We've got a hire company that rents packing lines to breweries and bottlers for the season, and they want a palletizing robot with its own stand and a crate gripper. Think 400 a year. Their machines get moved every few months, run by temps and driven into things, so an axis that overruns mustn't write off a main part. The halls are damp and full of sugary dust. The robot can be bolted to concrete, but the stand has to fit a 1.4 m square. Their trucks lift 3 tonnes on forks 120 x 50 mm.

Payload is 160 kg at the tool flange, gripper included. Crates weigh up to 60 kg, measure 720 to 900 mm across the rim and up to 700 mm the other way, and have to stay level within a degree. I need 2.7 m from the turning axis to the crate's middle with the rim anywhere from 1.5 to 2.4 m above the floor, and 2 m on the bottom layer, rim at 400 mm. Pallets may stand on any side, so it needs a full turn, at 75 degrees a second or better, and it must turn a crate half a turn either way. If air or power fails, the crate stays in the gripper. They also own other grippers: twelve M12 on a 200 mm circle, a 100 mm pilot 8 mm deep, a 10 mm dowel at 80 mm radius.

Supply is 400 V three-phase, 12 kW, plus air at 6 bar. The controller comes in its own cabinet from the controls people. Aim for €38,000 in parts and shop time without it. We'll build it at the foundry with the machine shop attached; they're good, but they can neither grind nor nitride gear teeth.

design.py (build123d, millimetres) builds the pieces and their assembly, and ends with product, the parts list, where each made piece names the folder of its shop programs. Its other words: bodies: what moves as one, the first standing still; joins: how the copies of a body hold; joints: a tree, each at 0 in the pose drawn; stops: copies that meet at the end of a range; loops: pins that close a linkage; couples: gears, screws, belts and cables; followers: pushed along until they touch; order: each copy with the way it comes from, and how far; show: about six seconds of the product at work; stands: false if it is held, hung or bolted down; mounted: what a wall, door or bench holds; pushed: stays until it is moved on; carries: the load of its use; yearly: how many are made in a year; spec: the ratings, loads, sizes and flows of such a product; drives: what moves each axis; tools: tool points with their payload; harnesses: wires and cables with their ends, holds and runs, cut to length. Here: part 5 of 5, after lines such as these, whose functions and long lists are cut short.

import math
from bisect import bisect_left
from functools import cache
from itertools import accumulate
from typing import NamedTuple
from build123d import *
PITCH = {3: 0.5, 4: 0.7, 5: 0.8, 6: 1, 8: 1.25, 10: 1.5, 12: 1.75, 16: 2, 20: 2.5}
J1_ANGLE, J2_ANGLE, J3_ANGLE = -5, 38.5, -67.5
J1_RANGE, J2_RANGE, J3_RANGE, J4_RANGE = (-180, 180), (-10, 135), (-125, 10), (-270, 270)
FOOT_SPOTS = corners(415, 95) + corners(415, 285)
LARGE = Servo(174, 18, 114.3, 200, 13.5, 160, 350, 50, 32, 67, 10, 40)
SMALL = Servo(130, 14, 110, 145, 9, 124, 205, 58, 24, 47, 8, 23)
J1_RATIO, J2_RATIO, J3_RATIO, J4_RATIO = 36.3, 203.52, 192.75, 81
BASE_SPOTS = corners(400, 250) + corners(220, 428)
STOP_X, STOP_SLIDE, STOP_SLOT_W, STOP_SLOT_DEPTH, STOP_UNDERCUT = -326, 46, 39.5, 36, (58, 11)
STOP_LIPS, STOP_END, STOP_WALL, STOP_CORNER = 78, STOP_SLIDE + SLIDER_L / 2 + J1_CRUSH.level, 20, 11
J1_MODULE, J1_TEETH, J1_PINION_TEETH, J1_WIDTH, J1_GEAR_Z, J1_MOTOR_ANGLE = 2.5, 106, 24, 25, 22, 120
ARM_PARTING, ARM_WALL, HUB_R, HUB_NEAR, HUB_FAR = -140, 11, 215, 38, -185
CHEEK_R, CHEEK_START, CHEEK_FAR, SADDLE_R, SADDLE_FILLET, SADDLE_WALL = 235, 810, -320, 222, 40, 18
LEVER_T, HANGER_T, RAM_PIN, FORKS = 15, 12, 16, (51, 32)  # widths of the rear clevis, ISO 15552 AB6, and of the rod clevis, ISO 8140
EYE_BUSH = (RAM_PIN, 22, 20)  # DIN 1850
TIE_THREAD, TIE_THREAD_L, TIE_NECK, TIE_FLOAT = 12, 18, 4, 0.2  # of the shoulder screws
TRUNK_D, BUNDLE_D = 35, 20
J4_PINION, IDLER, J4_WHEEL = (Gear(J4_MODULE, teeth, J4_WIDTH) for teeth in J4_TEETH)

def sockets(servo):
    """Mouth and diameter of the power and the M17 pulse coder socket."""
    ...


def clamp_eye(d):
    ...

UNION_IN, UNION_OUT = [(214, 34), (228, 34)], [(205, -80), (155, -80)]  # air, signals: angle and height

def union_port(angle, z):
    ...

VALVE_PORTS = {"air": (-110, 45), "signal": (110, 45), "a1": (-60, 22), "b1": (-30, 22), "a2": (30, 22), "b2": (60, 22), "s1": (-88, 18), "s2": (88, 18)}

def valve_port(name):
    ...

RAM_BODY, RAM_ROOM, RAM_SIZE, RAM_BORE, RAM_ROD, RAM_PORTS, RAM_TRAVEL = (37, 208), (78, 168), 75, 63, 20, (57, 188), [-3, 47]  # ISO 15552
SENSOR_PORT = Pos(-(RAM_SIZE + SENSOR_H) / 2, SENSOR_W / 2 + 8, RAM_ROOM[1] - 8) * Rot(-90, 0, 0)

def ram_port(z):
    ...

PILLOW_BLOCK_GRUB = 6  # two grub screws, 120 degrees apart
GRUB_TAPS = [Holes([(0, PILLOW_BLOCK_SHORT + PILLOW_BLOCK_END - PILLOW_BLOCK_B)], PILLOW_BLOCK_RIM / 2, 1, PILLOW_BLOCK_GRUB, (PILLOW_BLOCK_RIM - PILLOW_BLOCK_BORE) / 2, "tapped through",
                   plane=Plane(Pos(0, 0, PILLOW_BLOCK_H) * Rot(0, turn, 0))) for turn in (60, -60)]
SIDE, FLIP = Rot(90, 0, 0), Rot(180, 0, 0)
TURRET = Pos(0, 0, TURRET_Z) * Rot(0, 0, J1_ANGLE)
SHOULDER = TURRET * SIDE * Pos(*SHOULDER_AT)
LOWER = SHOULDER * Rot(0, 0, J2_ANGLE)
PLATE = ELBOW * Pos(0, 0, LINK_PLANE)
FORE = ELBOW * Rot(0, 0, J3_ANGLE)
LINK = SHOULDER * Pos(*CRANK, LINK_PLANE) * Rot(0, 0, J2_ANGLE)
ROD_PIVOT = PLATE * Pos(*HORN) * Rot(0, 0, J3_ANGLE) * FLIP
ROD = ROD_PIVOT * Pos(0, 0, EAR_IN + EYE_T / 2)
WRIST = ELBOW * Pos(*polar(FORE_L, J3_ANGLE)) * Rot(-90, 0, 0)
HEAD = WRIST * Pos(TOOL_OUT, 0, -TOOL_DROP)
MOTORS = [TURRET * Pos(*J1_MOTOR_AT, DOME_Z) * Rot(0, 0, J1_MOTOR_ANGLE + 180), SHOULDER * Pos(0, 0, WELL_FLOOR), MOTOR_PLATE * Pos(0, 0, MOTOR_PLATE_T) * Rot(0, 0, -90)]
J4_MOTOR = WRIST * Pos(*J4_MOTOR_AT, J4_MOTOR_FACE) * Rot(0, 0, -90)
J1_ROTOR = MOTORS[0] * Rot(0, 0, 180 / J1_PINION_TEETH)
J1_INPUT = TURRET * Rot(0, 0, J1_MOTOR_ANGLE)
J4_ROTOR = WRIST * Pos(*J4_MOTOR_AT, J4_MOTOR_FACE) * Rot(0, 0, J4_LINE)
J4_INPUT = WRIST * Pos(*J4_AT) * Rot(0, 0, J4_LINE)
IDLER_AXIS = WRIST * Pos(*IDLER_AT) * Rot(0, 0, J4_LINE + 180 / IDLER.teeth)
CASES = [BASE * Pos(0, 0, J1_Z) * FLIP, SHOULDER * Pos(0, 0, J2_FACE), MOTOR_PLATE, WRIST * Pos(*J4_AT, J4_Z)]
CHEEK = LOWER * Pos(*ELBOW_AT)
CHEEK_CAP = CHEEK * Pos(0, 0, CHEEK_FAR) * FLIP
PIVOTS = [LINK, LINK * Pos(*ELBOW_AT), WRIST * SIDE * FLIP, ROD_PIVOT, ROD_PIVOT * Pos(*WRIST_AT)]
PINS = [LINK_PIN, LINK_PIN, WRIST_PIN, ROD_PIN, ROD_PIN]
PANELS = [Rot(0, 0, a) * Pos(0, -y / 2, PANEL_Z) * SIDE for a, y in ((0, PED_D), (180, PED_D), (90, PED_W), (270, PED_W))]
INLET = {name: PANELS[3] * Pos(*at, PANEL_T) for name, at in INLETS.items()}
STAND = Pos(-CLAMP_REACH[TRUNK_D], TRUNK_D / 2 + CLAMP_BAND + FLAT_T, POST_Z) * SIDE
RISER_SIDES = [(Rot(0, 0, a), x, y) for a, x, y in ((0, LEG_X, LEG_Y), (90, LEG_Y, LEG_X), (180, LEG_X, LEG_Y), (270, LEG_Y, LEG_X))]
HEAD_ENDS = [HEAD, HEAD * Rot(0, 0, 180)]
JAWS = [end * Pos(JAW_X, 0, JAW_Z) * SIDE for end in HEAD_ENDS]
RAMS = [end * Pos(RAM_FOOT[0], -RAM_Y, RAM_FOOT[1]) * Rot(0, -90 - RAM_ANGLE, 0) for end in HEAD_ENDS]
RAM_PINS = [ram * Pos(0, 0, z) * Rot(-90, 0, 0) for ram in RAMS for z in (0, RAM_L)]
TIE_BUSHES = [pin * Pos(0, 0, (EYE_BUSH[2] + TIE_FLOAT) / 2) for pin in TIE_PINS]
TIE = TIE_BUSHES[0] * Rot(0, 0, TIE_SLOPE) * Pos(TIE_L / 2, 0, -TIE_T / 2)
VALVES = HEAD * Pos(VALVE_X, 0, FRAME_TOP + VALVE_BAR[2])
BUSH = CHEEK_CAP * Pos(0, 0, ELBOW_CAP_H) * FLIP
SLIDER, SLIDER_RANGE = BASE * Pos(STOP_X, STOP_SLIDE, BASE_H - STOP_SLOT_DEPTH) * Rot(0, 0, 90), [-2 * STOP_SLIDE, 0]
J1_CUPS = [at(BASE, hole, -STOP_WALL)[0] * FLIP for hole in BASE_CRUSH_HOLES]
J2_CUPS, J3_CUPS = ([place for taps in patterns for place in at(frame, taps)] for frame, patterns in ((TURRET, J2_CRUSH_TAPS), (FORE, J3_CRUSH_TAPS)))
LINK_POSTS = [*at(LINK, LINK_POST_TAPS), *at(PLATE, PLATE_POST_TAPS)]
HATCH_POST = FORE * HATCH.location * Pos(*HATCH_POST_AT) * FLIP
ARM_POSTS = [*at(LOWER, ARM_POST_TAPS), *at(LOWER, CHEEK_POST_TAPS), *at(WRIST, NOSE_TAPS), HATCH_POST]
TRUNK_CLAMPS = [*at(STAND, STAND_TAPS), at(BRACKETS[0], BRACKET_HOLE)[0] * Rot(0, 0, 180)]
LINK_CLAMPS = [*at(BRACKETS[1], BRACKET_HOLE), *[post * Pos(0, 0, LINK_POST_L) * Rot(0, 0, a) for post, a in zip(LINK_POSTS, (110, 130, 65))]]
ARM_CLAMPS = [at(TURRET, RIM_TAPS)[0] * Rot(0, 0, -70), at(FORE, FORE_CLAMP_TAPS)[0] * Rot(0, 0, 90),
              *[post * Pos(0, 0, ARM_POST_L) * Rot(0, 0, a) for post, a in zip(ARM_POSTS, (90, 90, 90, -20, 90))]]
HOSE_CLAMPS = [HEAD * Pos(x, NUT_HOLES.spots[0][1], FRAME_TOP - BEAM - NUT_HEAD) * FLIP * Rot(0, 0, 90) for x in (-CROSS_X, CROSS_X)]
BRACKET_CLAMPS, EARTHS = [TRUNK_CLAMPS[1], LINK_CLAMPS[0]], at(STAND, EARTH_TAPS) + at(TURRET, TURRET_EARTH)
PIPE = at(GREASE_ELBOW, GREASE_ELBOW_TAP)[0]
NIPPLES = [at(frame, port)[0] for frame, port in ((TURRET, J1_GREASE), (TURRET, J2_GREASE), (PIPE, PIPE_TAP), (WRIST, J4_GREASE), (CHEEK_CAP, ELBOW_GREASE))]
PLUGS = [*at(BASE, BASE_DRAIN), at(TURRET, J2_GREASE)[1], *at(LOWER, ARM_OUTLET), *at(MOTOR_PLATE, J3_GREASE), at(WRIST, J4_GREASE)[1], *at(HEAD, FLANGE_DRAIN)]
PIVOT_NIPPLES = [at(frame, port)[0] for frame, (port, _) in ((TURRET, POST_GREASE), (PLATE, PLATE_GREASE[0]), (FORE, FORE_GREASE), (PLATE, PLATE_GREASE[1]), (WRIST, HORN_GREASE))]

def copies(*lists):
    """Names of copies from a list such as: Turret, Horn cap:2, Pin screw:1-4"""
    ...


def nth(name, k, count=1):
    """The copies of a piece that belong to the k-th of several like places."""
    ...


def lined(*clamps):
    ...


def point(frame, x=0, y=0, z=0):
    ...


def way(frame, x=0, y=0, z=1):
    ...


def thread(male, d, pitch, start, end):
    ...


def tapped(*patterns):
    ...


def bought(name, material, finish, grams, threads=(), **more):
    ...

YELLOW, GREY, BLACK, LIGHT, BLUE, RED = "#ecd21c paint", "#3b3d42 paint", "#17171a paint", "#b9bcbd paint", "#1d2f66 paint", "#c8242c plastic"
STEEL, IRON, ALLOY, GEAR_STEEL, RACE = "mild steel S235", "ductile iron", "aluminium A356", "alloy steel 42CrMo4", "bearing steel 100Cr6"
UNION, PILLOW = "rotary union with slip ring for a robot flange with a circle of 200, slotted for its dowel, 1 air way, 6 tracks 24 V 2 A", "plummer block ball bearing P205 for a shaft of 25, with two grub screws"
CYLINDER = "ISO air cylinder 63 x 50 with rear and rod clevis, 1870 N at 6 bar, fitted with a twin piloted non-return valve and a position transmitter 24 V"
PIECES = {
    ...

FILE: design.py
    "Air inlet nut": bought("hex lock nut M20x1.5, 24 across flats, 3 high", "brass", "nickel", 5.3, [thread(False, 20, 1.5, 0, 3)]),
    "Rotary union stator": bought(UNION, "aluminium", "anodised aluminium", 9000),
    "Rotary union rotor": bought(UNION, "aluminium", "anodised aluminium", 10000),
    "Valve terminal": bought("IO-Link valve terminal in a box, one bistable 5/2 solenoid valve 24 V 2 W with twin outlets, exhaust throttles, pressure sensor, two sensor inputs", "aluminium", LIGHT, 2400),
    "Pillow block": bought(PILLOW, "cast iron", "#3f8f78 paint", 610),
    "Pillow block inner ring": bought(PILLOW, RACE, "ground steel", 86, tapped(*GRUB_TAPS)),
    "Pillow block outer ring": bought(PILLOW, RACE, "ground steel", 105),
    "Grub screw": bought(PILLOW, "steel", "blackened steel", 0.9, [thread(True, PILLOW_BLOCK_GRUB, 1, 0, -5)]),
    "Air cylinder": bought(CYLINDER, "aluminium", "anodised aluminium", 2010),
    "Air cylinder sensor": bought(CYLINDER, "PA6", "black plastic", 30),
    "Air cylinder rod": bought(CYLINDER, "chromed steel C45", "chrome", 900),
    **{f"{name} clevis pin": bought(f"headed pin {RAM_PIN} with a ring groove, for a clevis {fork} wide", "steel", "zinc steel", grams) for name, fork, grams in zip(("Rear", "Rod"), FORKS, (95, 65))},
    "Eye bush": bought("sintered bronze bush {} x {} x {}".format(*EYE_BUSH), "sintered bronze", "bronze", 24),
    "Tie screw": bought(f"shoulder screw {RAM_PIN} x {EYE_BUSH[2]}, M{TIE_THREAD}, 12.9", "steel", "blackened steel", 78, [thread(True, TIE_THREAD, PITCH[TIE_THREAD], -TIE_NECK, -TIE_THREAD_L)]),
    "Clevis circlip": bought("shaft circlip DIN 471 16 x 1, groove 15.2 x 1.1", "spring steel", "blackened spring steel", 0.756, flexible=True),
}


def stator(k):
    return ", ".join([*(nth(name, k) for name in ("Servo frame", "Servo stator", "Servo brake", "Servo encoder")), nth("Servo bearing", k, 2)])


def motor(k):
    return ", ".join([stator(k), nth("Encoder cap", k), nth("Encoder cap screw", k, 4), nth("Servo screw", k, 4), nth("Servo O-ring", k)])


WRIST_STATOR = "Wrist servo frame, Wrist servo stator, Wrist servo brake, Wrist servo encoder, Wrist servo bearing:1-2"
PIN_NAMES = ["Link pin:1", "Link pin:2", "Wrist shaft", "Rod pin:1", "Rod pin:2"]
LUG_NAMES = "Turret, Elbow plate, Forearm, Elbow plate, Wrist housing"


def in_lug(k):
    closed = nth("Pivot seal", k, 2) if k < 3 else ", ".join([nth("Pivot seal", k + 3), nth("Horn cap", k - 3), nth("Horn cap screw", k - 3, 6)])
    return ", ".join([nth("Pivot bearing cup", k, 2), nth("Circlip", k, 2), nth("Pivot nipple", k), closed])


def on_pin(k):
    return ", ".join([PIN_NAMES[k], nth("Pivot bearing cone", k, 2), nth("Pin screw", k, 4), nth("Pivot locknut", k), *([nth("Pivot sleeve", k)] if k < 3 else [])])


def case_of(axis, screw_count):
    return f"{axis} reducer case, {axis} main bearing:1-2, {axis} O-ring, {axis} case screw:1-{screw_count}"


def jaw_of(k):
    return ", ".join([nth("Jaw shaft", k), nth("Jaw stub", k, 2), nth("Jaw arm", k, 2), nth("Jaw screw", k, 6),
                      *(nth(name, k) for name in ("Jaw lever", "Jaw plate", "Jaw lip", "Tie crank", "Tie screw"))])


def barrel(k):
    return f"{nth('Air cylinder', k)}, {nth('Air cylinder sensor', k)}"


JAW_NAMES = ["inner", "outer"]
BODIES = {
    "base": copies("Base"),
    "J1 stop": copies("Stop slider"),
    "turret": copies("Turret, J1 reducer carrier, Turret screw:1-18, Centre bearing outer ring, Guard tube seal", motor(0), motor(1), case_of("J2", 24), in_lug(0),
                     "Turret dowel:1-2, Stop pin, Arm crush cup:1-5, J2 cup screw:1-5, Grease nipple:1-2, Grease plug:2",
                     "Standoff:1-6, Battery board, Board screw:1-6, Battery cover, Battery cover screw:1-2, Cable bracket:1-2, Bracket screw:1-4",
                     lined("Link clamp:1", "Arm clamp:1"), "Trunk clamp:2, Clamp screw:2, Bracket clamp screw:1-2, Bracket clamp nut:1-2, Earth lock washer:2, Earth screw:2"),
    "centre gear": copies("Centre gear, J1 reducer input, Centre gear screw:1-6, Centre bearing inner ring"),
    "J1 rotor": copies("Servo rotor:1, J1 pinion, Pinion washer:1, Pinion screw:1"),
    "J2 rotor": copies("Servo rotor:2, J2 reducer input, Draw screw:1"),
    "lower arm": copies("Lower arm, J2 reducer carrier, Carrier O-ring:1, Lower arm screw:1-18, Arm cover, Arm cover screw:1-6, Buffer, Elbow bearing cup:1-2, Journal seal",
                        "Elbow cap, Elbow cap seal, Elbow cap screw:1-6, Cable bush, Grease nipple:5, Grease plug:3, Arm post:1-3, Arm post screw:1-3", lined("Arm clamp:3-5")),
    "rear link": copies("Rear link, Link post:1-2, Link post screw:1-2", lined("Link clamp:2-3"), on_pin(0), on_pin(1)),
    "elbow plate": copies("Elbow plate, Motor plate, Link post:3, Link post screw:3, Grease plug:4-5", lined("Link clamp:4"),
                          motor(2), case_of("J3", 16), in_lug(1), in_lug(3)),
    "J3 rotor": copies("Servo rotor:3, J3 reducer input, Draw screw:2"),
    "forearm": copies("Forearm, J3 reducer carrier, Forearm screw:1-18, Elbow journal, Journal screw:1-12, Elbow bearing cone:1-2, Journal locknut, Clamp screw:3",
                      lined("Arm clamp:2", "Arm clamp:7"), "Arm post:5, Arm post screw:5, Bracket clamp nut:3, Arm crush cup:6-7, J3 cup screw:1-2",
                      "Carrier O-ring:2, Forearm washer:1-18, Grease elbow, Grease pipe, Grease nipple:3, Forearm cover, Forearm cover screw:1-6", in_lug(2)),
    "front rod": copies("Front rod", on_pin(3), on_pin(4)),
    "wrist": copies("Wrist housing, Wrist gear case, Case dowel:1-2, Gear case screw:1-6", WRIST_STATOR, "Wrist encoder cap, Encoder cap screw:13-16, Wrist servo screw:1-4",
                    "Wrist servo O-ring, Idler pin, Idler pin screw, Idler bearing inner ring:1-2, Idler washer, Idler screw, Input bearing outer ring, Grease nipple:4, Grease plug:6", case_of("J4", 12),
                    on_pin(2), in_lug(4), lined("Arm clamp:6"), "Arm post:4, Arm post screw:4, Rotary union stator, Union dowel, Input circlip, Input cap, Input cap screw:1-4"),
    "J4 rotor": copies("Wrist servo rotor, J4 pinion, Pinion washer:2, Pinion screw:2"),
    "idler": copies("Idler gear, Idler bearing outer ring:1-2"),
    "J4 gear": copies("J4 gear, J4 reducer input, Input bearing inner ring, Input washer, Input screw"),
    "head": copies("Tool flange, J4 reducer carrier, Carrier O-ring:3, Tool flange screw:1-9, Tool dowel:1-2, Grease plug:7, Rotary union rotor, Adapter screw:1-12, Adapter washer:1-12",
                   "Head plate, Head beam:1-2, Head cross beam:1-2, Valve bar, End plate:1-4, Ram hanger:1-2, Pillow block:1-4, Pillow block screw:1-8, Valve terminal, Valve screw:1-2",
                   "Pillow block outer ring:1-4, Pillow block washer:1-8, Eye bush:1-2, Rivet nut:1-2, Hose clamp screw:1-2", lined("Hose clamp:1-2")),
    "tie link": copies("Tie link, Eye bush:3-4"),
    **{f"{name} jaw": copies(jaw_of(k), nth("Pillow block inner ring", k, 2), nth("Grub screw", k, 4)) for k, name in enumerate(JAW_NAMES)},
    **{f"{name} {part}": copies(pieces, nth(pin, k), nth("Clevis circlip", 2 * k + end))
       for k, name in enumerate(JAW_NAMES) for end, (part, pieces, pin) in enumerate((("cylinder", barrel(k), "Rear clevis pin"), ("ram", nth("Air cylinder rod", k), "Rod clevis pin")))},
}


def hinge(name, on, moves, frame, span=None, drawn=0):
    return {"name": name, "type": "hinge", "on": on, "moves": moves, "at": point(frame), "axis": way(frame), **({"range": [end - drawn for end in span]} if span else {})}


def loop(a, b, frame):
    return {"between": [a, b], "at": point(frame), "axis": way(frame)}


JOINTS = [
    hinge("J1", "base", "turret", TURRET, J1_RANGE, J1_ANGLE),
    {"name": "J1 stop", "type": "slide", "on": "base", "moves": "J1 stop", "at": point(SLIDER), "axis": [0, 1, 0], "range": SLIDER_RANGE},
    # The controller also keeps 30 to 155 degrees between the two arms, and the head off the pedestal; each range is given alone
    hinge("J2", "turret", "lower arm", SHOULDER, J2_RANGE, J2_ANGLE),
    hinge("link foot", "turret", "rear link", LINK),
    hinge("link head", "rear link", "elbow plate", PIVOTS[1]),
    hinge("J3", "elbow plate", "forearm", PLATE, J3_RANGE, J3_ANGLE),
    hinge("rod head", "elbow plate", "front rod", ROD_PIVOT),
    hinge("wrist pivot", "forearm", "wrist", PIVOTS[2]),
    hinge("J4", "wrist", "head", HEAD, J4_RANGE),
    hinge("centre gear", "turret", "centre gear", J1_INPUT),
    hinge("J1 rotor", "turret", "J1 rotor", J1_ROTOR),
    hinge("J2 rotor", "turret", "J2 rotor", MOTORS[1]),
    hinge("J3 rotor", "elbow plate", "J3 rotor", MOTORS[2]),
    hinge("J4 gear", "wrist", "J4 gear", J4_INPUT),
    hinge("idler", "wrist", "idler", IDLER_AXIS),
    hinge("J4 rotor", "wrist", "J4 rotor", J4_ROTOR),
    *[joint for k, name in enumerate(JAW_NAMES) for joint in (
        hinge(f"{name} jaw", "head", f"{name} jaw", JAWS[k]),
        hinge(f"{name} cylinder", "head", f"{name} cylinder", RAM_PINS[2 * k]),
        {"name": f"{name} ram", "type": "slide", "on": f"{name} cylinder", "moves": f"{name} ram", "at": point(RAMS[k]), "axis": way(RAMS[k]), "range": RAM_TRAVEL})],
    hinge("tie link", "inner jaw", "tie link", TIE_BUSHES[0]),
]


def joined(how, first, second):
    """Each copy of the first list to its like in the second, or all to one."""
    a, b = copies(first), copies(second)
    return [[name, b[k * len(b) // len(a)], how] for k, name in enumerate(a)]


JOINS = [  # the welds are MAG fillets, stitched along the jaws' lips
    *joined("weld", "Riser leg:1-4, Lower gusset:1-8", "Floor plate"),
    *joined("weld", "Riser leg:1-4, Riser side beam:1-2, Riser end beam:1-2", "Riser top"),
    *[join for name in ("Lower gusset:1-8", "Upper gusset:1-8") for join in joined("weld", name, "Riser leg:3-4, Riser leg:4, Riser leg:1, Riser leg:1-2, Riser leg:2-3")],
    *[join for name in ("Upper gusset:1-8", "Riser leg:3-4, Riser leg:4, Riser leg:1, Riser leg:1-2, Riser leg:2-3")
      for join in joined("weld", name, "Riser side beam:1, Riser end beam:1, Riser side beam:2, Riser end beam:2")],
    *joined("weld", "Fork pocket:1-2, Fork web:1-2", "Foot plate"),
    *[join for pocket in ("Fork pocket:1", "Fork pocket:2") for join in joined("weld", "Fork web:1-2", pocket)],
    *joined("weld", "Fork pocket:1-2, Fork web:1-2, Corner post:1-4, Pedestal brace:1-8, Cable stand", "Deck plate"),
    *joined("weld", "Corner post:1-4, Pedestal brace:1-8, Crown gusset:1-8", "Crown plate"),
    *joined("weld", "Crown gusset:1-8", "Corner post:3-4, Corner post:4, Corner post:1, Corner post:1-2, Corner post:2-3"),
    *joined("weld", "Head cross beam:1-2", "Head plate"),
    *joined("weld", "Head cross beam:1-2, Valve bar, End plate:1, End plate:4", "Head beam:1"),
    *joined("weld", "Head cross beam:1-2, Valve bar, End plate:2-3", "Head beam:2"),
    *joined("weld", "Ram hanger:1-2", "Head cross beam:1-2"),
    *[join for name in ("Jaw stub:1-4", "Jaw arm:1-4", "Jaw lever:1-2", "Tie crank:1-2") for join in joined("weld", name, "Jaw shaft:1-2")],
    *joined("weld", "Jaw lip:1-2", "Jaw plate:1-2"),
    *joined("crimp", "Rivet nut:1-2", "Head cross beam:1-2"),  # its neck folds behind the wall; drawn before it is set
    *joined("snap", "Clevis circlip:1-4", "Rear clevis pin:1, Rod clevis pin:1, Rear clevis pin:2, Rod clevis pin:2"),
    *joined("press", "Cable bush", "Elbow cap"),
    *joined("press", "Eye bush:1-4", "Ram hanger:1-2, Tie link, Tie link"),
    *joined("press", "Pivot bearing cup:1-10", LUG_NAMES),
    # Lip seals, dowels (m6) and the seats of inner rings (k5) get their grip from their tolerances and are drawn at nominal size
    *joined("press", "Stop pin, Guard tube seal, Pivot seal:1-2", "Turret"),
    *joined("press", "Base dowel:1-2", "Crown plate"),
    *joined("press", "Turret dowel:1-2", "J1 reducer carrier"),
    *joined("press", "Centre bearing inner ring", "Centre gear"),
    *joined("press", "Elbow bearing cup:1-2, Journal seal", "Lower arm"),
    *joined("press", "Elbow cap seal", "Elbow cap"),
    *joined("press", "Pivot seal:3-4, Pivot seal:7", "Elbow plate"),
    *joined("press", "Pivot seal:5-6", "Forearm"),
    *joined("press", "Pivot seal:8, Idler pin, Case dowel:1-2", "Wrist housing"),
    *joined("press", "Union dowel", "Wrist gear case"),
    *joined("press", "Idler bearing outer ring:1-2", "Idler gear"),
    *joined("press", "J4 gear, Input bearing inner ring", "J4 reducer input"),
    *joined("press", "Tool dowel:1-2", "Tool flange, Rotary union rotor"),
]


def put(names, frame=None, travel=0, side=(0, 0, 1)):
    """A step of the order: the copies come in along an axis of the frame, from its far side if the travel is negative."""
    step = {"put": [names] if names.startswith("@") else copies(names)}
    return {**step, "from": way(frame, *(v * travel for v in side)), "travel": abs(travel)} if frame else step


def led(names, frame, *moves):
    return {**put(names), "path": [[round(v * math.hypot(*move), 3) for v in way(frame, *move)] for move in moves]}


def group(name, *steps):
    return {"group": name, "steps": list(steps)}


UP, ALONG_X, ALONG_Y = Pos(), (1, 0, 0), (0, 1, 0)


def fill_lug(k):
    near, far, frame = 2 * k, 2 * k + 1, PIVOTS[k]
    bearing = lambda n: f"{nth('Pivot bearing cup', n)}, {nth('Pivot bearing cone', n)}"
    seals = [put(nth("Pivot seal", near), frame, 20), put(nth("Pivot seal", far), frame, -20)] if k < 3 else [put(nth("Pivot seal", k + 3), frame, 20)]
    return [put(nth("Circlip", far), frame, -40), put(nth("Circlip", near), frame, 40), put(bearing(far), frame, -40), put(bearing(near), frame, 40), *seals,
            put(nth("Pivot nipple", k), PIVOT_NIPPLES[k], 20)]


def fit_pin(k):
    frame = PIVOTS[k]
    steps = [put(PIN_NAMES[k], frame, PINS[k].ear + PINS[k].nut + 20), put(nth("Pin screw", k, 4), frame, 30)]
    if k < 3:
        return [*steps, led(nth("Pivot sleeve", k), frame, (0, 0, -62), (0, -120, 0)), put(nth("Pivot locknut", k), frame, -20)]
    return [*steps, put(nth("Pivot locknut", k), frame, -25), put(nth("Horn cap", k - 3), frame, -15), put(nth("Horn cap screw", k - 3, 6), frame, -25)]


def fit_servo(k, *on_shaft):
    frame, name = MOTORS[k], f"J{k + 1} motor"
    return [group(name, put(f"{stator(k)}, {nth('Servo rotor', k)}"), *[put(names, frame, -70) for names in (nth("Servo O-ring", k), *on_shaft)],
                  put(nth("Encoder cap", k), frame, 50), put(nth("Encoder cap screw", k, 4), frame, 65)),
            put("@" + name, frame, 260), put(nth("Servo screw", k, 4), frame, 450)]


def reducer(axis):
    return f"{axis} reducer case, {axis} main bearing:1-2, {axis} reducer carrier"


def fit_reducer(k, travel, more=""):
    axis = f"J{k + 1}"
    return [group(f"{axis} reducer", put(reducer(axis) + more), put(f"{axis} O-ring", CASES[k], 150)), put(f"@{axis} reducer", CASES[k], travel)]


def fit_clamp(clamp, screw, frame, post=None, length=30, travel=20):
    return [*([put(post, frame, travel)] if post else []), put(clamp, frame, 20), put(screw, frame, length + 15)]


def fit_nipple(n, travel=20):
    return put(f"Grease nipple:{n}", NIPPLES[n - 1], travel)


def fit_plug(n, travel=20):
    return put(f"Grease plug:{n}", PLUGS[n - 1], travel)


def pillow_block(k):
    return ", ".join([*(nth("Pillow block" + part, k) for part in ("", " outer ring", " inner ring")), nth("Grub screw", k, 2)])


def fit_jaw(k):
    name, end = JAW_NAMES[k], HEAD_ENDS[k]
    blocks = [put(pillow_block(2 * k + n), JAWS[k], 60 - 120 * n) for n in (0, 1)]
    both_ends = [put(nth(piece, 2 * k + n), JAWS[k], 40 - 80 * n) for piece in ("Jaw arm", "Jaw stub") for n in (0, 1)]
    return [group(f"{name} jaw plate", put(nth("Jaw plate", k)), put(nth("Jaw lip", k), end, -20)),
            group(f"{name} jaw", put(nth("Jaw shaft", k)), put(nth("Tie crank", k), HEAD, 140, ALONG_Y), put(nth("Jaw lever", k), JAWS[k], 80), *both_ends,
                  put(f"@{name} jaw plate", end, 30, ALONG_X), put(nth("Jaw screw", k, 6), end, 30, ALONG_X), *blocks),
            put(f"@{name} jaw", end, -300, ALONG_X), *[put(nth(f"Pillow block {part}", k, 4), end, -70, ALONG_X) for part in ("washer", "screw")],
            put(f"{barrel(k)}, {nth('Air cylinder rod', k)}", RAMS[k], -80, ALONG_X),
            put(f"{nth('Rear clevis pin', k)}, {nth('Rod clevis pin', k)}", RAM_PINS[2 * k], 70), put(nth("Clevis circlip", k, 2), RAM_PINS[2 * k], -15)]


ORDER = [  # screws in gears, shafts, pins and reducers go in with medium threadlocker
    put("Floor plate"), put("Riser leg:1-4", UP, 50), put("Lower gusset:1-8", UP, 800),
    put("Riser side beam:1-2", UP, 160), put("Riser end beam:1-2", UP, 160),
    *[put(nth("Upper gusset", k, 2), side[0], -60, ALONG_Y) for k, side in enumerate(RISER_SIDES)],
    put("Riser top", UP, 50), put("Washer M20:1-12", UP, 20), put("Floor anchor:1-12", UP, 60),
    group("pedestal", put("Foot plate"), put("Fork pocket:1-2", UP, 50), put("Fork web:1-2", UP, 120), put("Deck plate", UP, 50), put("Corner post:1-4, Pedestal brace:1-8, Cable stand", UP, 50),
          put("Crown gusset:1-8", UP, 220), put("Crown plate", UP, 50)),
    put("@pedestal", UP, 100),
    *[led(f"{name}:{first + n}", UP, (0, 0, lift), (math.copysign(100, spot[0]), 0, 0))
      for name, first, lift in (("Washer M20", 13, 5), ("Foot bolt", 1, 45)) for n, spot in enumerate(FOOT_SPOTS)],
    put("Earth lock washer", STAND, 20), put("Earth screw", STAND, 20), *fit_clamp("Trunk clamp:1", "Clamp screw:1", TRUNK_CLAMPS[0]),
    group("base", put("Base"), led("Stop slider", UP, (0, (STOP_LIPS + STOP_END) / 2 - STOP_SLIDE, 0), (0, 0, 50)), put("J1 crush cup:1-2", UP, 50),
          *[put(nth("J1 cup screw", k), cup, -40) for k, cup in enumerate(J1_CUPS)], fit_plug(1, 90),
          put("Guard tube O-ring", UP, -80), put("Guard tube", UP, -330), put("Guard tube screw:1-4", UP, -90), *fit_reducer(0, -150, ", J1 reducer input"), put("J1 case screw:1-24", UP, 90),
          put("Centre gear", UP, 110), put("Centre gear screw:1-6", UP, 90), put("Centre bearing inner ring, Centre bearing outer ring", UP, 60), put("Turret dowel:1-2", UP, 30)),
    put("Base dowel:1-2", UP, 40), put("@base", UP, 100),
    *[led(nth(name, n), UP, (0, 0, -drop), (x / 2, 0, 0) if abs(x) > abs(y) else (0, y / 2, 0)) for name, drop in (("Base washer", 10), ("Base screw", 70)) for n, (x, y) in enumerate(BASE_SPOTS)],
    group("turret", put("Turret"), put("Stop pin", UP, -60), *fill_lug(0)),
    put("@turret", UP, 150), put("Turret screw:1-18", UP, 90), put("Guard tube seal", UP, 30),
    put("Standoff:1-6", UP, 20), put("Battery board", UP, 260), put("Board screw:1-6", UP, 20), put("Battery cover", UP, 260), put("Battery cover screw:1-2", UP, 70),
    led("Cable bracket:1", TURRET, (0, 0, 20), (-20, 0, 0), (0, 0, 200)), put("Cable bracket:2", UP, 220), put("Bracket screw:1-4", UP, 90), fit_nipple(1, 30), fit_nipple(2, 140), fit_plug(2, 140),
    put("Arm crush cup:1-5", UP, 30), put("J2 cup screw:1-5", UP, 60), put("Earth lock washer:2", UP, 20), put("Earth screw:2", UP, 20),
    *[step for k, (name, frame) in enumerate(zip(("Trunk clamp:2", lined("Link clamp:1")), BRACKET_CLAMPS))
      for step in (*fit_clamp(name, nth("Bracket clamp screw", k), frame), put(nth("Bracket clamp nut", k), frame, -20))],
    *fit_clamp(lined("Arm clamp:1"), "Clamp screw:2", ARM_CLAMPS[0]),
    *fit_servo(0, "J1 pinion", "Pinion washer:1", "Pinion screw:1"),
    *fit_reducer(1, -450), put("J2 case screw:1-24", SHOULDER, -120), *fit_servo(1, "J2 reducer input", "Draw screw:1"),
    group("lower arm", put("Lower arm"), put("Carrier O-ring:1", LOWER, 160), put("Elbow bearing cup:1, Elbow bearing cone:1", LOWER, 80), put("Journal seal", LOWER, 30), fit_plug(3, 70),
          put("Arm cover", LOWER, -20), put("Arm cover screw:1-6", LOWER, -20), put("Buffer", LOWER, -40, ALONG_Y),
          *[step for k in range(3) for step in fit_clamp(lined(nth("Arm clamp", k + 2)), nth("Arm post screw", k), ARM_POSTS[k], nth("Arm post", k))]),
    put("@lower arm", LOWER, -400), put("Lower arm screw:1-18", LOWER, -150),
    group("elbow", put("Elbow plate"), *fill_lug(1), *fill_lug(3), *fit_reducer(2, 140), put("Motor plate", PLATE, 40), put("J3 case screw:1-16", PLATE, 100), fit_plug(4), fit_plug(5),
          *fit_servo(2, "J3 reducer input", "Draw screw:2"), *fit_clamp(lined("Link clamp:4"), "Link post screw:3", LINK_POSTS[2], "Link post:3", 75)),
    group("forearm", put("Forearm"), *fill_lug(2),
          *[step for k, cup in enumerate(J3_CUPS) for step in (put(nth("Arm crush cup", k + 5), cup, 20), put(nth("J3 cup screw", k), cup, 60))], put("Carrier O-ring:2", FORE, 80), put("@elbow", FORE, 100),
          put("Forearm washer:1-18", FORE, -200), put("Forearm screw:1-18", FORE, -240), put("Grease elbow", FORE, -200), put("Grease pipe", PIPE, 190), fit_nipple(3),
          put("Elbow journal", FORE, -30), put("Journal screw:1-12", FORE, -60), *fit_clamp(lined("Arm clamp:2"), "Clamp screw:3", ARM_CLAMPS[1])),

    put("@forearm", FORE, 400), put("Elbow bearing cup:2, Elbow bearing cone:2", FORE, -80), put("Journal locknut", FORE, -50),
    group("elbow cap", put("Elbow cap"), put("Elbow cap seal", CHEEK_CAP, -30), fit_nipple(5)), put("@elbow cap", CHEEK_CAP, 40), put("Elbow cap screw:1-6", CHEEK_CAP, 40),
    put("Cable bush", CHEEK_CAP, 40),  # it is closed round the bundle and pushed home once that is threaded
    put("Rear link", LINK, 300, ALONG_Y), *fit_pin(0), *fit_pin(1),
    *[step for k in range(2) for step in fit_clamp(lined(nth("Link clamp", k + 1)), nth("Link post screw", k), LINK_POSTS[k], nth("Link post", k), 75)],
    group("idler", put("Idler gear"), *[put(f"Idler bearing inner ring:{n}, Idler bearing outer ring:{n}", UP, -40) for n in (1, 2)]),
    group("gear case", put("Wrist gear case"), *fit_reducer(3, -160, ", J4 reducer input"), put("J4 case screw:1-12", UP, -70), put("J4 gear", UP, 50)),
    group("J4 motor", put(WRIST_STATOR + ", Wrist servo rotor"), *[put(name, UP, -50) for name in ("Wrist servo O-ring", "J4 pinion", "Pinion washer:2", "Pinion screw:2")],
          put("Wrist encoder cap", UP, 50), put("Encoder cap screw:13-16", UP, 80)),
    group("wrist", put("Wrist housing"), *fill_lug(4), put("Idler pin, Case dowel:1-2", UP, -90), put("Idler pin screw", UP, 30), put("@idler", UP, -70), put("Idler washer", UP, -40), put("Idler screw", UP, -60),
          put("Input circlip", UP, 30), put("@gear case", UP, -90), put("Gear case screw:1-6", UP, -100),
          *[put(name, UP, 40) for name in ("Input bearing inner ring, Input bearing outer ring", "Input washer", "Input screw", "Input cap", "Input cap screw:1-4")],  # the shaft is propped from below meanwhile
          put("Carrier O-ring:3", UP, -20), put("Tool flange", UP, -20), put("Tool flange screw:1-9", UP, -60), put("Tool dowel:1", UP, -20), fit_plug(7),
          put("@J4 motor", UP, 80), put("Wrist servo screw:1-4", UP, 310), fit_nipple(4), fit_plug(6),
          *fit_clamp(lined("Arm clamp:6"), "Arm post screw:4", UP, "Arm post:4")),
    put("@wrist", UP, -250), *fit_pin(2), put("Front rod", ROD, 30), *fit_pin(3), *fit_pin(4),
    put("Union dowel", UP, -20), put("Rotary union stator, Rotary union rotor", UP, -80), put("Tool dowel:2", UP, -20),
    group("head frame", put("Head cross beam:1-2"), *[put(nth("Ram hanger", k), end, -70, ALONG_Y) for k, end in enumerate(HEAD_ENDS)],
          put("Head beam:1", HEAD, -50, ALONG_Y), put("Head beam:2", HEAD, 50, ALONG_Y), put("End plate:1-2", HEAD, -30, ALONG_X),
          put("End plate:3-4", HEAD, 30, ALONG_X), put("Head plate, Valve bar", UP, 30), put("Eye bush:1-2", HEAD, 30, ALONG_Y)),
    put("@head frame", UP, -100), put("Adapter washer:1-12", UP, -80), put("Adapter screw:1-12", UP, -190), *fit_jaw(0), *fit_jaw(1),
    group("tie link", put("Tie link"), put("Eye bush:3-4", TIE, 30)),
    {**put("@tie link", UP, -700), "turn": {"at": point(TIE), "axis": way(TIE), "angle": 75}}, put("Tie screw:1-2", TIE, 50),
    put("Valve terminal", UP, 20), put("Valve screw:1-2", UP, 100), put("Rivet nut:1-2", UP, -30), put(lined("Hose clamp:1-2"), UP, -20), put("Hose clamp screw:1-2", UP, -40),
    group("rear panel", put("Rear panel"), put("Power socket, Signal socket, Air inlet", PANELS[3], 40), put("Socket screw:1-8, Air inlet nut", PANELS[3], -35)),
    put("@rear panel", PANELS[3], 60), put("Panel screw:19-24", PANELS[3], 20),
    group("forearm cover", put("Forearm cover"), put("Arm post screw:5", HATCH_POST, -40), *fit_clamp(lined("Arm clamp:7"), "Bracket clamp nut:3", HATCH_POST, "Arm post:5", travel=35)),
    put("@forearm cover", HATCH_POST, -60), put("Forearm cover screw:1-6", HATCH_POST, -20),
    *[step for k, name in enumerate(("Side panel:1", "Side panel:2", "Front panel")) for step in (put(name, PANELS[k], 60), put(nth("Panel screw", k, 6), PANELS[k], 20))],
]


def lead(frame, *spots):
    return [point(frame, *spot) for spot in spots]


def end_at(on, by, frame, **more):
    return {"on": on, "by": by, "at": point(frame), "out": way(frame), **more}


def motor_plugs(axis, on, frame, servo, leaves=None):
    angled = {"exit": way(frame, *leaves)} if leaves else {}
    return {f"{axis} {name}": end_at(on, plug, frame * Pos(mouth) * SIDE, **angled) for (name, (mouth, _)), plug in zip(sockets(servo).items(), (f"M{servo.plug} 6", "M17 8"))}


def clamped(name, clamps, d=BUNDLE_D, piece="clamp liner"):
    return {f"{name} {k + 1}": {"by": f"{name.title()} {piece}-{k + 1}", "at": point(clamp * clamp_eye(d)), "along": way(clamp, *ALONG_Y)} for k, clamp in enumerate(clamps)}


def breakout(frame, spot, along=(0, 0, 1)):
    return {"at": point(frame, *spot), "along": way(frame, *along)}


def sleeved(*via):
    return {"via": list(via), "cover": "sleeve"}


def servo_cables(k, square, d, amps):
    axis = f"J{k + 1}"
    power = [("U", "brown", amps), ("V", "black", amps), ("W", "grey", amps), ("PE", "green-yellow", 0), ("BRAKE+", "red 0.75 mm2", 0.4), ("BRAKE-", "white 0.75 mm2", 0.4)]
    coder = [("5V", "brown", 0.15), ("GND", "white", 0.15), ("DATA+", "green", 0.02), ("DATA-", "yellow", 0.02)]
    pin = lambda n: 4 * k + n if n <= 4 else 12 + 2 * k + n  # a motor's earth has a contact like its phases; the brakes come last
    cores = lambda rows: [[net if net == "PE" else f"{axis} {net}", str(pin(n)), str(n), colour, load] for n, (net, colour, load) in enumerate(rows, 1)]
    return [{"kind": f"6x{square} screened robot cable black", "d": d, "from": "power", "to": f"{axis} power", "cores": cores(power)},
            {"kind": "4x0.25 screened robot cable black", "d": 5.2, "from": "signal", "to": f"{axis} coder", "cores": cores(coder)}]


def valve_cable(start, first_pin, finish):
    cores = [[net, str(first_pin + n), str(n + 1), colour, 0.2] for n, (net, colour) in enumerate((("HEAD 24V", "brown"), ("VALVE 24V", "white"), ("HEAD 0V", "blue"), ("HEAD LINK", "black")))]
    return {"kind": "4x0.34 robot cable black", "d": 5.5, "from": start, "to": finish, "cores": cores}


def sensor_cable(n):
    cores = [[net, pin, pin, colour, 0.03] for net, pin, colour in (("HEAD 24V", "1", "brown"), ("HEAD 0V", "3", "blue"), (f"JAW {n}", "4", "black"))]
    return {"kind": "3x0.25 robot cable black", "d": 4, "from": f"s{n}", "to": f"ram s{n}", "cores": cores}


def hose(colour, d, start, finish):
    return {"kind": f"PU hose {d}x{d - 3} {colour}", "d": d, "from": start, "to": finish}


RAM_LINES = [(f"{line}{k + 1}", k, z) for k in (0, 1) for line, z in zip("ab", RAM_PORTS)]

# The controller stands in a cabinet of its own, with the drives, the brake outputs and the stop circuit that cuts them; its cables end at the rear panel.
# 400 V three-phase, from one drive an axis: J1 13 A, J2 21 A, J3 14 A (40 A at most for seconds), J4 3 A, by the power cables and M40 plugs, M23 at the wrist.
# 90 V, 0.4 A a brake, from the brake outputs, by two cores of each power cable.
# 5 V, 0.15 A an encoder, and its serial pair, which also reports the winding's thermistor, from the axis card, by the coder cables and M17 plugs.
# 6 V, 0.2 mA an encoder, from the battery board, by a pair of wires to each M17 plug.
# 24 V, 0.2 A for the valve and 0.1 A for the sensors, and one IO-Link line, by the valve cable and the slip ring; air at 6 bar by the hose and the rotary union.
# The line reports the air's pressure and where each ram stands: open, on a crate, or shut on nothing.
# One valve feeds both cylinders. Without power it stays as it is; if the air fails or a hose comes off, the valve on each cylinder shuts its air in and keeps the jaw closed.
HARNESSES = [
    {"name": "Arm", "after": "@rear panel",
     "ends": {**{name: end_at("Rear panel-1", f"heavy-duty {pins}", INLET[name] * FLIP * Pos(0, 0, 18), drawn=f"{name.title()} socket-1", amps=amps, fitted_in_place=True)
                 for name, pins, amps in (("power", 26, 40), ("signal", 40, 10))},
              "air": end_at("Air inlet-1", "fitting", INLET["air"] * FLIP * Pos(0, 0, 22)),
              **{name: {"on": f"Earth screw-{k + 1}", "by": "ring M6", "at": point(EARTHS[k]), "out": [-1, 0, 0], "row": way(EARTHS[k])} for k, name in enumerate(("earth", "turret earth"))},
              "battery": {"board": "Battery board-1", "ref": "J1", "after": "Board screw-4"},
              **motor_plugs("J1", "Servo frame-1", MOTORS[0], LARGE, (1, 0, 0)),
              **motor_plugs("J2", "Servo frame-2", MOTORS[1], LARGE, (-1, 0, 0)),
              **motor_plugs("J3", "Servo frame-3", MOTORS[2], LARGE),
              **motor_plugs("J4", "Wrist servo frame-1", J4_MOTOR, SMALL, (1, 0, 0)),
              "union air": end_at("Rotary union stator-1", "fitting", HEAD * union_port(*UNION_IN[0])),
              "union signal": end_at("Rotary union stator-1", "M12 4", HEAD * union_port(*UNION_IN[1]))},
     "holds": {**clamped("trunk", TRUNK_CLAMPS, TRUNK_D, "clamp"), **clamped("link", LINK_CLAMPS), **clamped("arm", ARM_CLAMPS),
               "arm 7": {**clamped("arm", ARM_CLAMPS)["arm 7"], "after": "@forearm cover"},
               "journal": {"by": "Cable bush-1", **breakout(BUSH, (0, 0, 10))},
               "root": breakout(UP, (-190, -12, 1007), ALONG_X), "crown": breakout(TURRET, (0, 0, 230)),
               "shoulder": breakout(TURRET, (120, -250, 250), (0, -1, 0)), "elbow": breakout(PLATE, (-325, 155, 118), (0.8, -0.5, 0.3)),
               "nose": breakout(WRIST, (-122, -260, 66), (-0.1, -1, 0.2))},
     "runs": [sleeved("power", 265, "root"), sleeved("signal", 255, "root"), ["air", 305, "root"], ["root", 165, "earth"],
              {"via": ["root", 265, [-50, -4, 1030], "trunk 1"], "cover": "ties"},
              sleeved("trunk 1", 1310, [90, 0, 1290], [210, 0, 1480], [90, 0, 1720], [0, 0, 1920], "trunk 2", 95, "crown"),
              ["crown", 330, *lead(TURRET, (-5, -40, 275), (-45, -95, 200), (-62, -112, 120)), "turret earth"],
              ["crown", 340, *lead(TURRET, (-25, -35, 320), (-110, -40, 360)), "J1 power"],
              sleeved("crown", 390, *lead(TURRET, (-15, -25, 350), (-100, -35, 414)), "J1 coder"),
              sleeved("crown", 430, *lead(TURRET, (-50, 10, 280), (-160, 15, 230), (-240, 62, 130)), "battery"),
              sleeved("crown", 385, *lead(TURRET, (30, -20, 310), (95, -85, 300), (120, -180, 250)), "shoulder"),
              ["shoulder", 350, *lead(TURRET, (190, -380, 225)), "J2 power"],
              sleeved("shoulder", 415, *lead(TURRET, (170, -420, 245)), "J2 coder"),
              sleeved("crown", 565, *lead(TURRET, (-55, -45, 305), (-150, -80, 250), (-200, -110, 165), (-262, -165, 190)), "link 1",
                      800, *lead(LINK, (-190, 35, 50), (-40, 125, 100), (150, 120, 120)), "link 2", 530, *lead(LINK, (485, 135, 125), (730, 75, 125)), "link 3",
                      700, *lead(LINK, (1000, 225, 125), (1165, 195, 115), (1240, 50, 110)), "link 4", 60, "elbow"),
              ["elbow", 370, *lead(PLATE, (-290, 90, 190), (-290, 15, 305)), "J3 power"],
              sleeved("elbow", 425, *lead(PLATE, (-285, 120, 220), (-250, 20, 365)), "J3 coder"),
              sleeved("crown", 380, *lead(TURRET, (25, 45, 320), (50, 150, 305), (85, 213, 275)), "arm 1",
                      605, *lead(TURRET, (300, 262, 285), (470, 235, 375)), "arm 3", 338, "arm 4", 410, *lead(LOWER, (735, -52, -265), (830, -45, -340)), "arm 5",
                      495, *lead(CHEEK, (-170, -35, -395), (-100, -18, -495), (-15, 0, -458)), "journal",
                      745, *lead(FORE, (0, 0, -130), (-8, 25, -55), (-42, 110, -22), (-15, 215, -16), (65, 262, -16)), "arm 7",  # laid untwisted at mid-range, it takes the elbow's 63 degrees each way
                      975, *lead(FORE, (300, 225, -15), (560, 120, -15), (720, 60, 0), (820, 0, 0), (900, -45, 0), (970, -60, 0)), "arm 2",
                      410, *lead(WRIST, (-125, 18, 120), (-105, -20, 45), (-90, -110, 42)), "arm 6", 56, "nose"),
              ["nose", 230, *lead(WRIST, (-80, -320, 115)), "J4 power"],
              sleeved("nose", 280, *lead(WRIST, (-95, -320, 140)), "J4 coder"),
              ["nose", 540, *lead(WRIST, (-65, -325, 50), (-35, -330, -65), (-15, -235, -128)), "union air"],
              ["nose", 485, *lead(WRIST, (-45, -320, 75), (20, -322, -40), (35, -268, -130)), "union signal"]],
     "wires": [["PE", "power.25", "earth.1", "6 mm2 green-yellow"], ["PE", "power.26", "turret earth.1", "4 mm2 green-yellow flex"],
               *[[net, f"battery.{2 * k + n}", f"J{k + 1} coder.{4 + n}", f"AWG24 {colour} flex", 0.01] for k in range(4) for n, net, colour in ((1, f"6V_J{k + 1}", "red"), (2, "0V", "black"))]],
     "cables": [*[cable for k, sizes in enumerate(((4, 13, 13), (6, 14.5, 21), (4, 13, 14), (0.75, 8.5, 3))) for cable in servo_cables(k, *sizes)],
                valve_cable("signal", 17, "union signal"), hose("green", 10, "air", "union air")]},
    {"name": "Head", "after": "Hose clamp screw-2",
     "ends": {"union air": end_at("Rotary union rotor-1", "fitting", HEAD * union_port(*UNION_OUT[0])), "union signal": end_at("Rotary union rotor-1", "M12 4", HEAD * union_port(*UNION_OUT[1])),
              **{name: end_at("Valve terminal-1", {"signal": "M12 4", "s1": "M8 4", "s2": "M8 4"}.get(name, "fitting"), VALVES * valve_port(name)) for name in VALVE_PORTS},
              **{f"ram s{k + 1}": end_at(f"Air cylinder sensor-{k + 1}", "M8 4", ram * SENSOR_PORT) for k, ram in enumerate(RAMS)},
              **{f"ram {line}": end_at(f"Air cylinder-{k + 1}", "fitting", RAMS[k] * ram_port(z)) for line, k, z in RAM_LINES}},
     "holds": clamped("hose", HOSE_CLAMPS),
     "runs": [["union air", 220, "air"], ["union signal", 145, "signal"],
              ["s1", 365, *lead(HEAD, (-290, -100, -130), (-310, -190, -300)), "ram s1"], ["s2", 235, "hose 1"],
              ["hose 2", 340, *lead(HEAD, (250, 140, -200), (305, 175, -300)), "ram s2"],
              ["a1", 495, *lead(HEAD, (-290, -70, -140), (-215, -130, -370)), "ram a1"],
              ["b1", 435, *lead(HEAD, (-270, -35, -130), (-255, -110, -280)), "ram b1"],
              ["a2", 270, "hose 1", 304, "hose 2"], ["b2", 255, "hose 1"],
              ["hose 2", 480, *lead(HEAD, (235, 110, -215), (225, 85, -330), (200, 150, -435)), "ram a2"],
              ["hose 2", 330, *lead(HEAD, (240, 128, -205), (272, 135, -290)), "ram b2"]],
     "cables": [hose("red", 10, "union air", "air"), valve_cable("union signal", 1, "signal"), sensor_cable(1), sensor_cable(2),
                *[hose("red", 10, line, f"ram {line}") for line, _, _ in RAM_LINES]]},
]


def drive(axis, by, rated, peak, speed):
    return {"joint": axis, "by": copies(by), "rated": rated, "peak": peak, "speed": speed, "brake": True}


def gearing(follows, driver, ratio, between, unit=False):
    return {"follows": follows, "drive": driver, "ratio": ratio, "between": copies(between), **({"unit": True} if unit else {})}


def grip(stroke):
    return {f"{name} ram": stroke for name in JAW_NAMES}


JAWS_OPEN, JAWS_SHUT = -2.5, 30  # on the narrowest crate
product = {
    "name": "Palletizing robot, four axes, 160 kg",
    "yearly": 400,
    "pieces": PIECES,
    "bodies": BODIES,
    "joins": JOINS,
    "joints": JOINTS,
    "loops": [loop("lower arm", "forearm", CHEEK * Pos(0, 0, (ARM_PARTING + CHEEK_FAR) / 2)), loop("front rod", "wrist", PIVOTS[4]), loop("tie link", "outer jaw", TIE_BUSHES[1]),
              *[loop(f"{name} ram", f"{name} jaw", RAM_PINS[2 * k + 1]) for k, name in enumerate(JAW_NAMES)]],
    "stops": [{"joint": f"{name} ram", "at": end, "between": copies(nth("Air cylinder rod", k), nth("Air cylinder", k))} for k, name in enumerate(JAW_NAMES) for end in RAM_TRAVEL]
             + [{"joint": "J1 stop", "at": end, "between": copies("Stop slider", nth("J1 crush cup", k))} for k, end in enumerate(SLIDER_RANGE)],
    "followers": [{"joint": "J1 stop", "between": copies("Stop slider, Stop pin"), "pushed": True}],
    "couples": [gearing("centre gear", "J1", J1_RATIO, "J1 reducer input, J1 reducer carrier", True),
                gearing("J1 rotor", "centre gear", -J1_TEETH / J1_PINION_TEETH, "J1 pinion, Centre gear"),
                gearing("J2 rotor", "J2", J2_RATIO, "J2 reducer input, J2 reducer carrier", True),
                gearing("J3 rotor", "J3", J3_RATIO, "J3 reducer input, J3 reducer carrier", True),
                gearing("J4 gear", "J4", J4_RATIO, "J4 reducer input, J4 reducer carrier", True),
                gearing("idler", "J4 gear", -J4_WHEEL.teeth / IDLER.teeth, "Idler gear, J4 gear"),
                gearing("J4 rotor", "idler", -IDLER.teeth / J4_PINION.teeth, "J4 pinion, Idler gear")],
    # Rated torques stay under 0.85 x motor x ratio and under the reducers' ratings at a cycle's mean speed of 5 rpm; the drives' current limits set the peaks.
    # A rated torque is the root mean square over a cycle; a speed is the top of a move, reached for under a second on the motor's overload.
    "drives": [drive("J1", "Servo stator:1, Servo rotor:1", 3900, 9800, 85),
               drive("J2", "Servo stator:2, Servo rotor:2", 9100, 16000, 90),
               drive("J3", "Servo stator:3, Servo rotor:3", 5500, 9000, 100),
               drive("J4", "Wrist servo stator, Wrist servo rotor", 480, 1400, 190),
               *[{"joint": f"{name} ram", "by": copies(nth("Air cylinder", k), nth("Air cylinder rod", k)), "rated": 1300, "peak": 1870, "speed": 200} for k, name in enumerate(JAW_NAMES)]],
    "tools": [{"on": "Tool flange-1", "at": point(HEAD), "payload_kg": 160}],  # the head's own weight is part of it
    "carries": [{"on": copies("Jaw lip:1-2"), "newtons": 700}],
    "order": ORDER,
    "harnesses": HARNESSES,
    "show": [{"move": {"J2": -14, "J3": 4, **grip(JAWS_OPEN)}, "seconds": 1},
             {"move": grip(JAWS_SHUT), "seconds": 0.5},
             {"move": {"J2": 22, "J3": 34}, "seconds": 1},
             {"move": {"J1": -95, "J4": 90}, "seconds": 1.5},
             {"move": {"J2": -8, "J3": 20}, "seconds": 1},
             {"move": grip(JAWS_OPEN), "seconds": 0.5},
             {"move": {"J1": 0, "J2": 0, "J3": 0, "J4": 0, **grip(0)}, "seconds": 1.5}],
    "stands": False,
    "mounted": copies("Floor plate, Floor anchor:1-12"),
    "spec": {"grams": 2250000, "volts": 400, "watts": 12000, "mates": [["Tool flange-1", "PCD 200"]]},
}
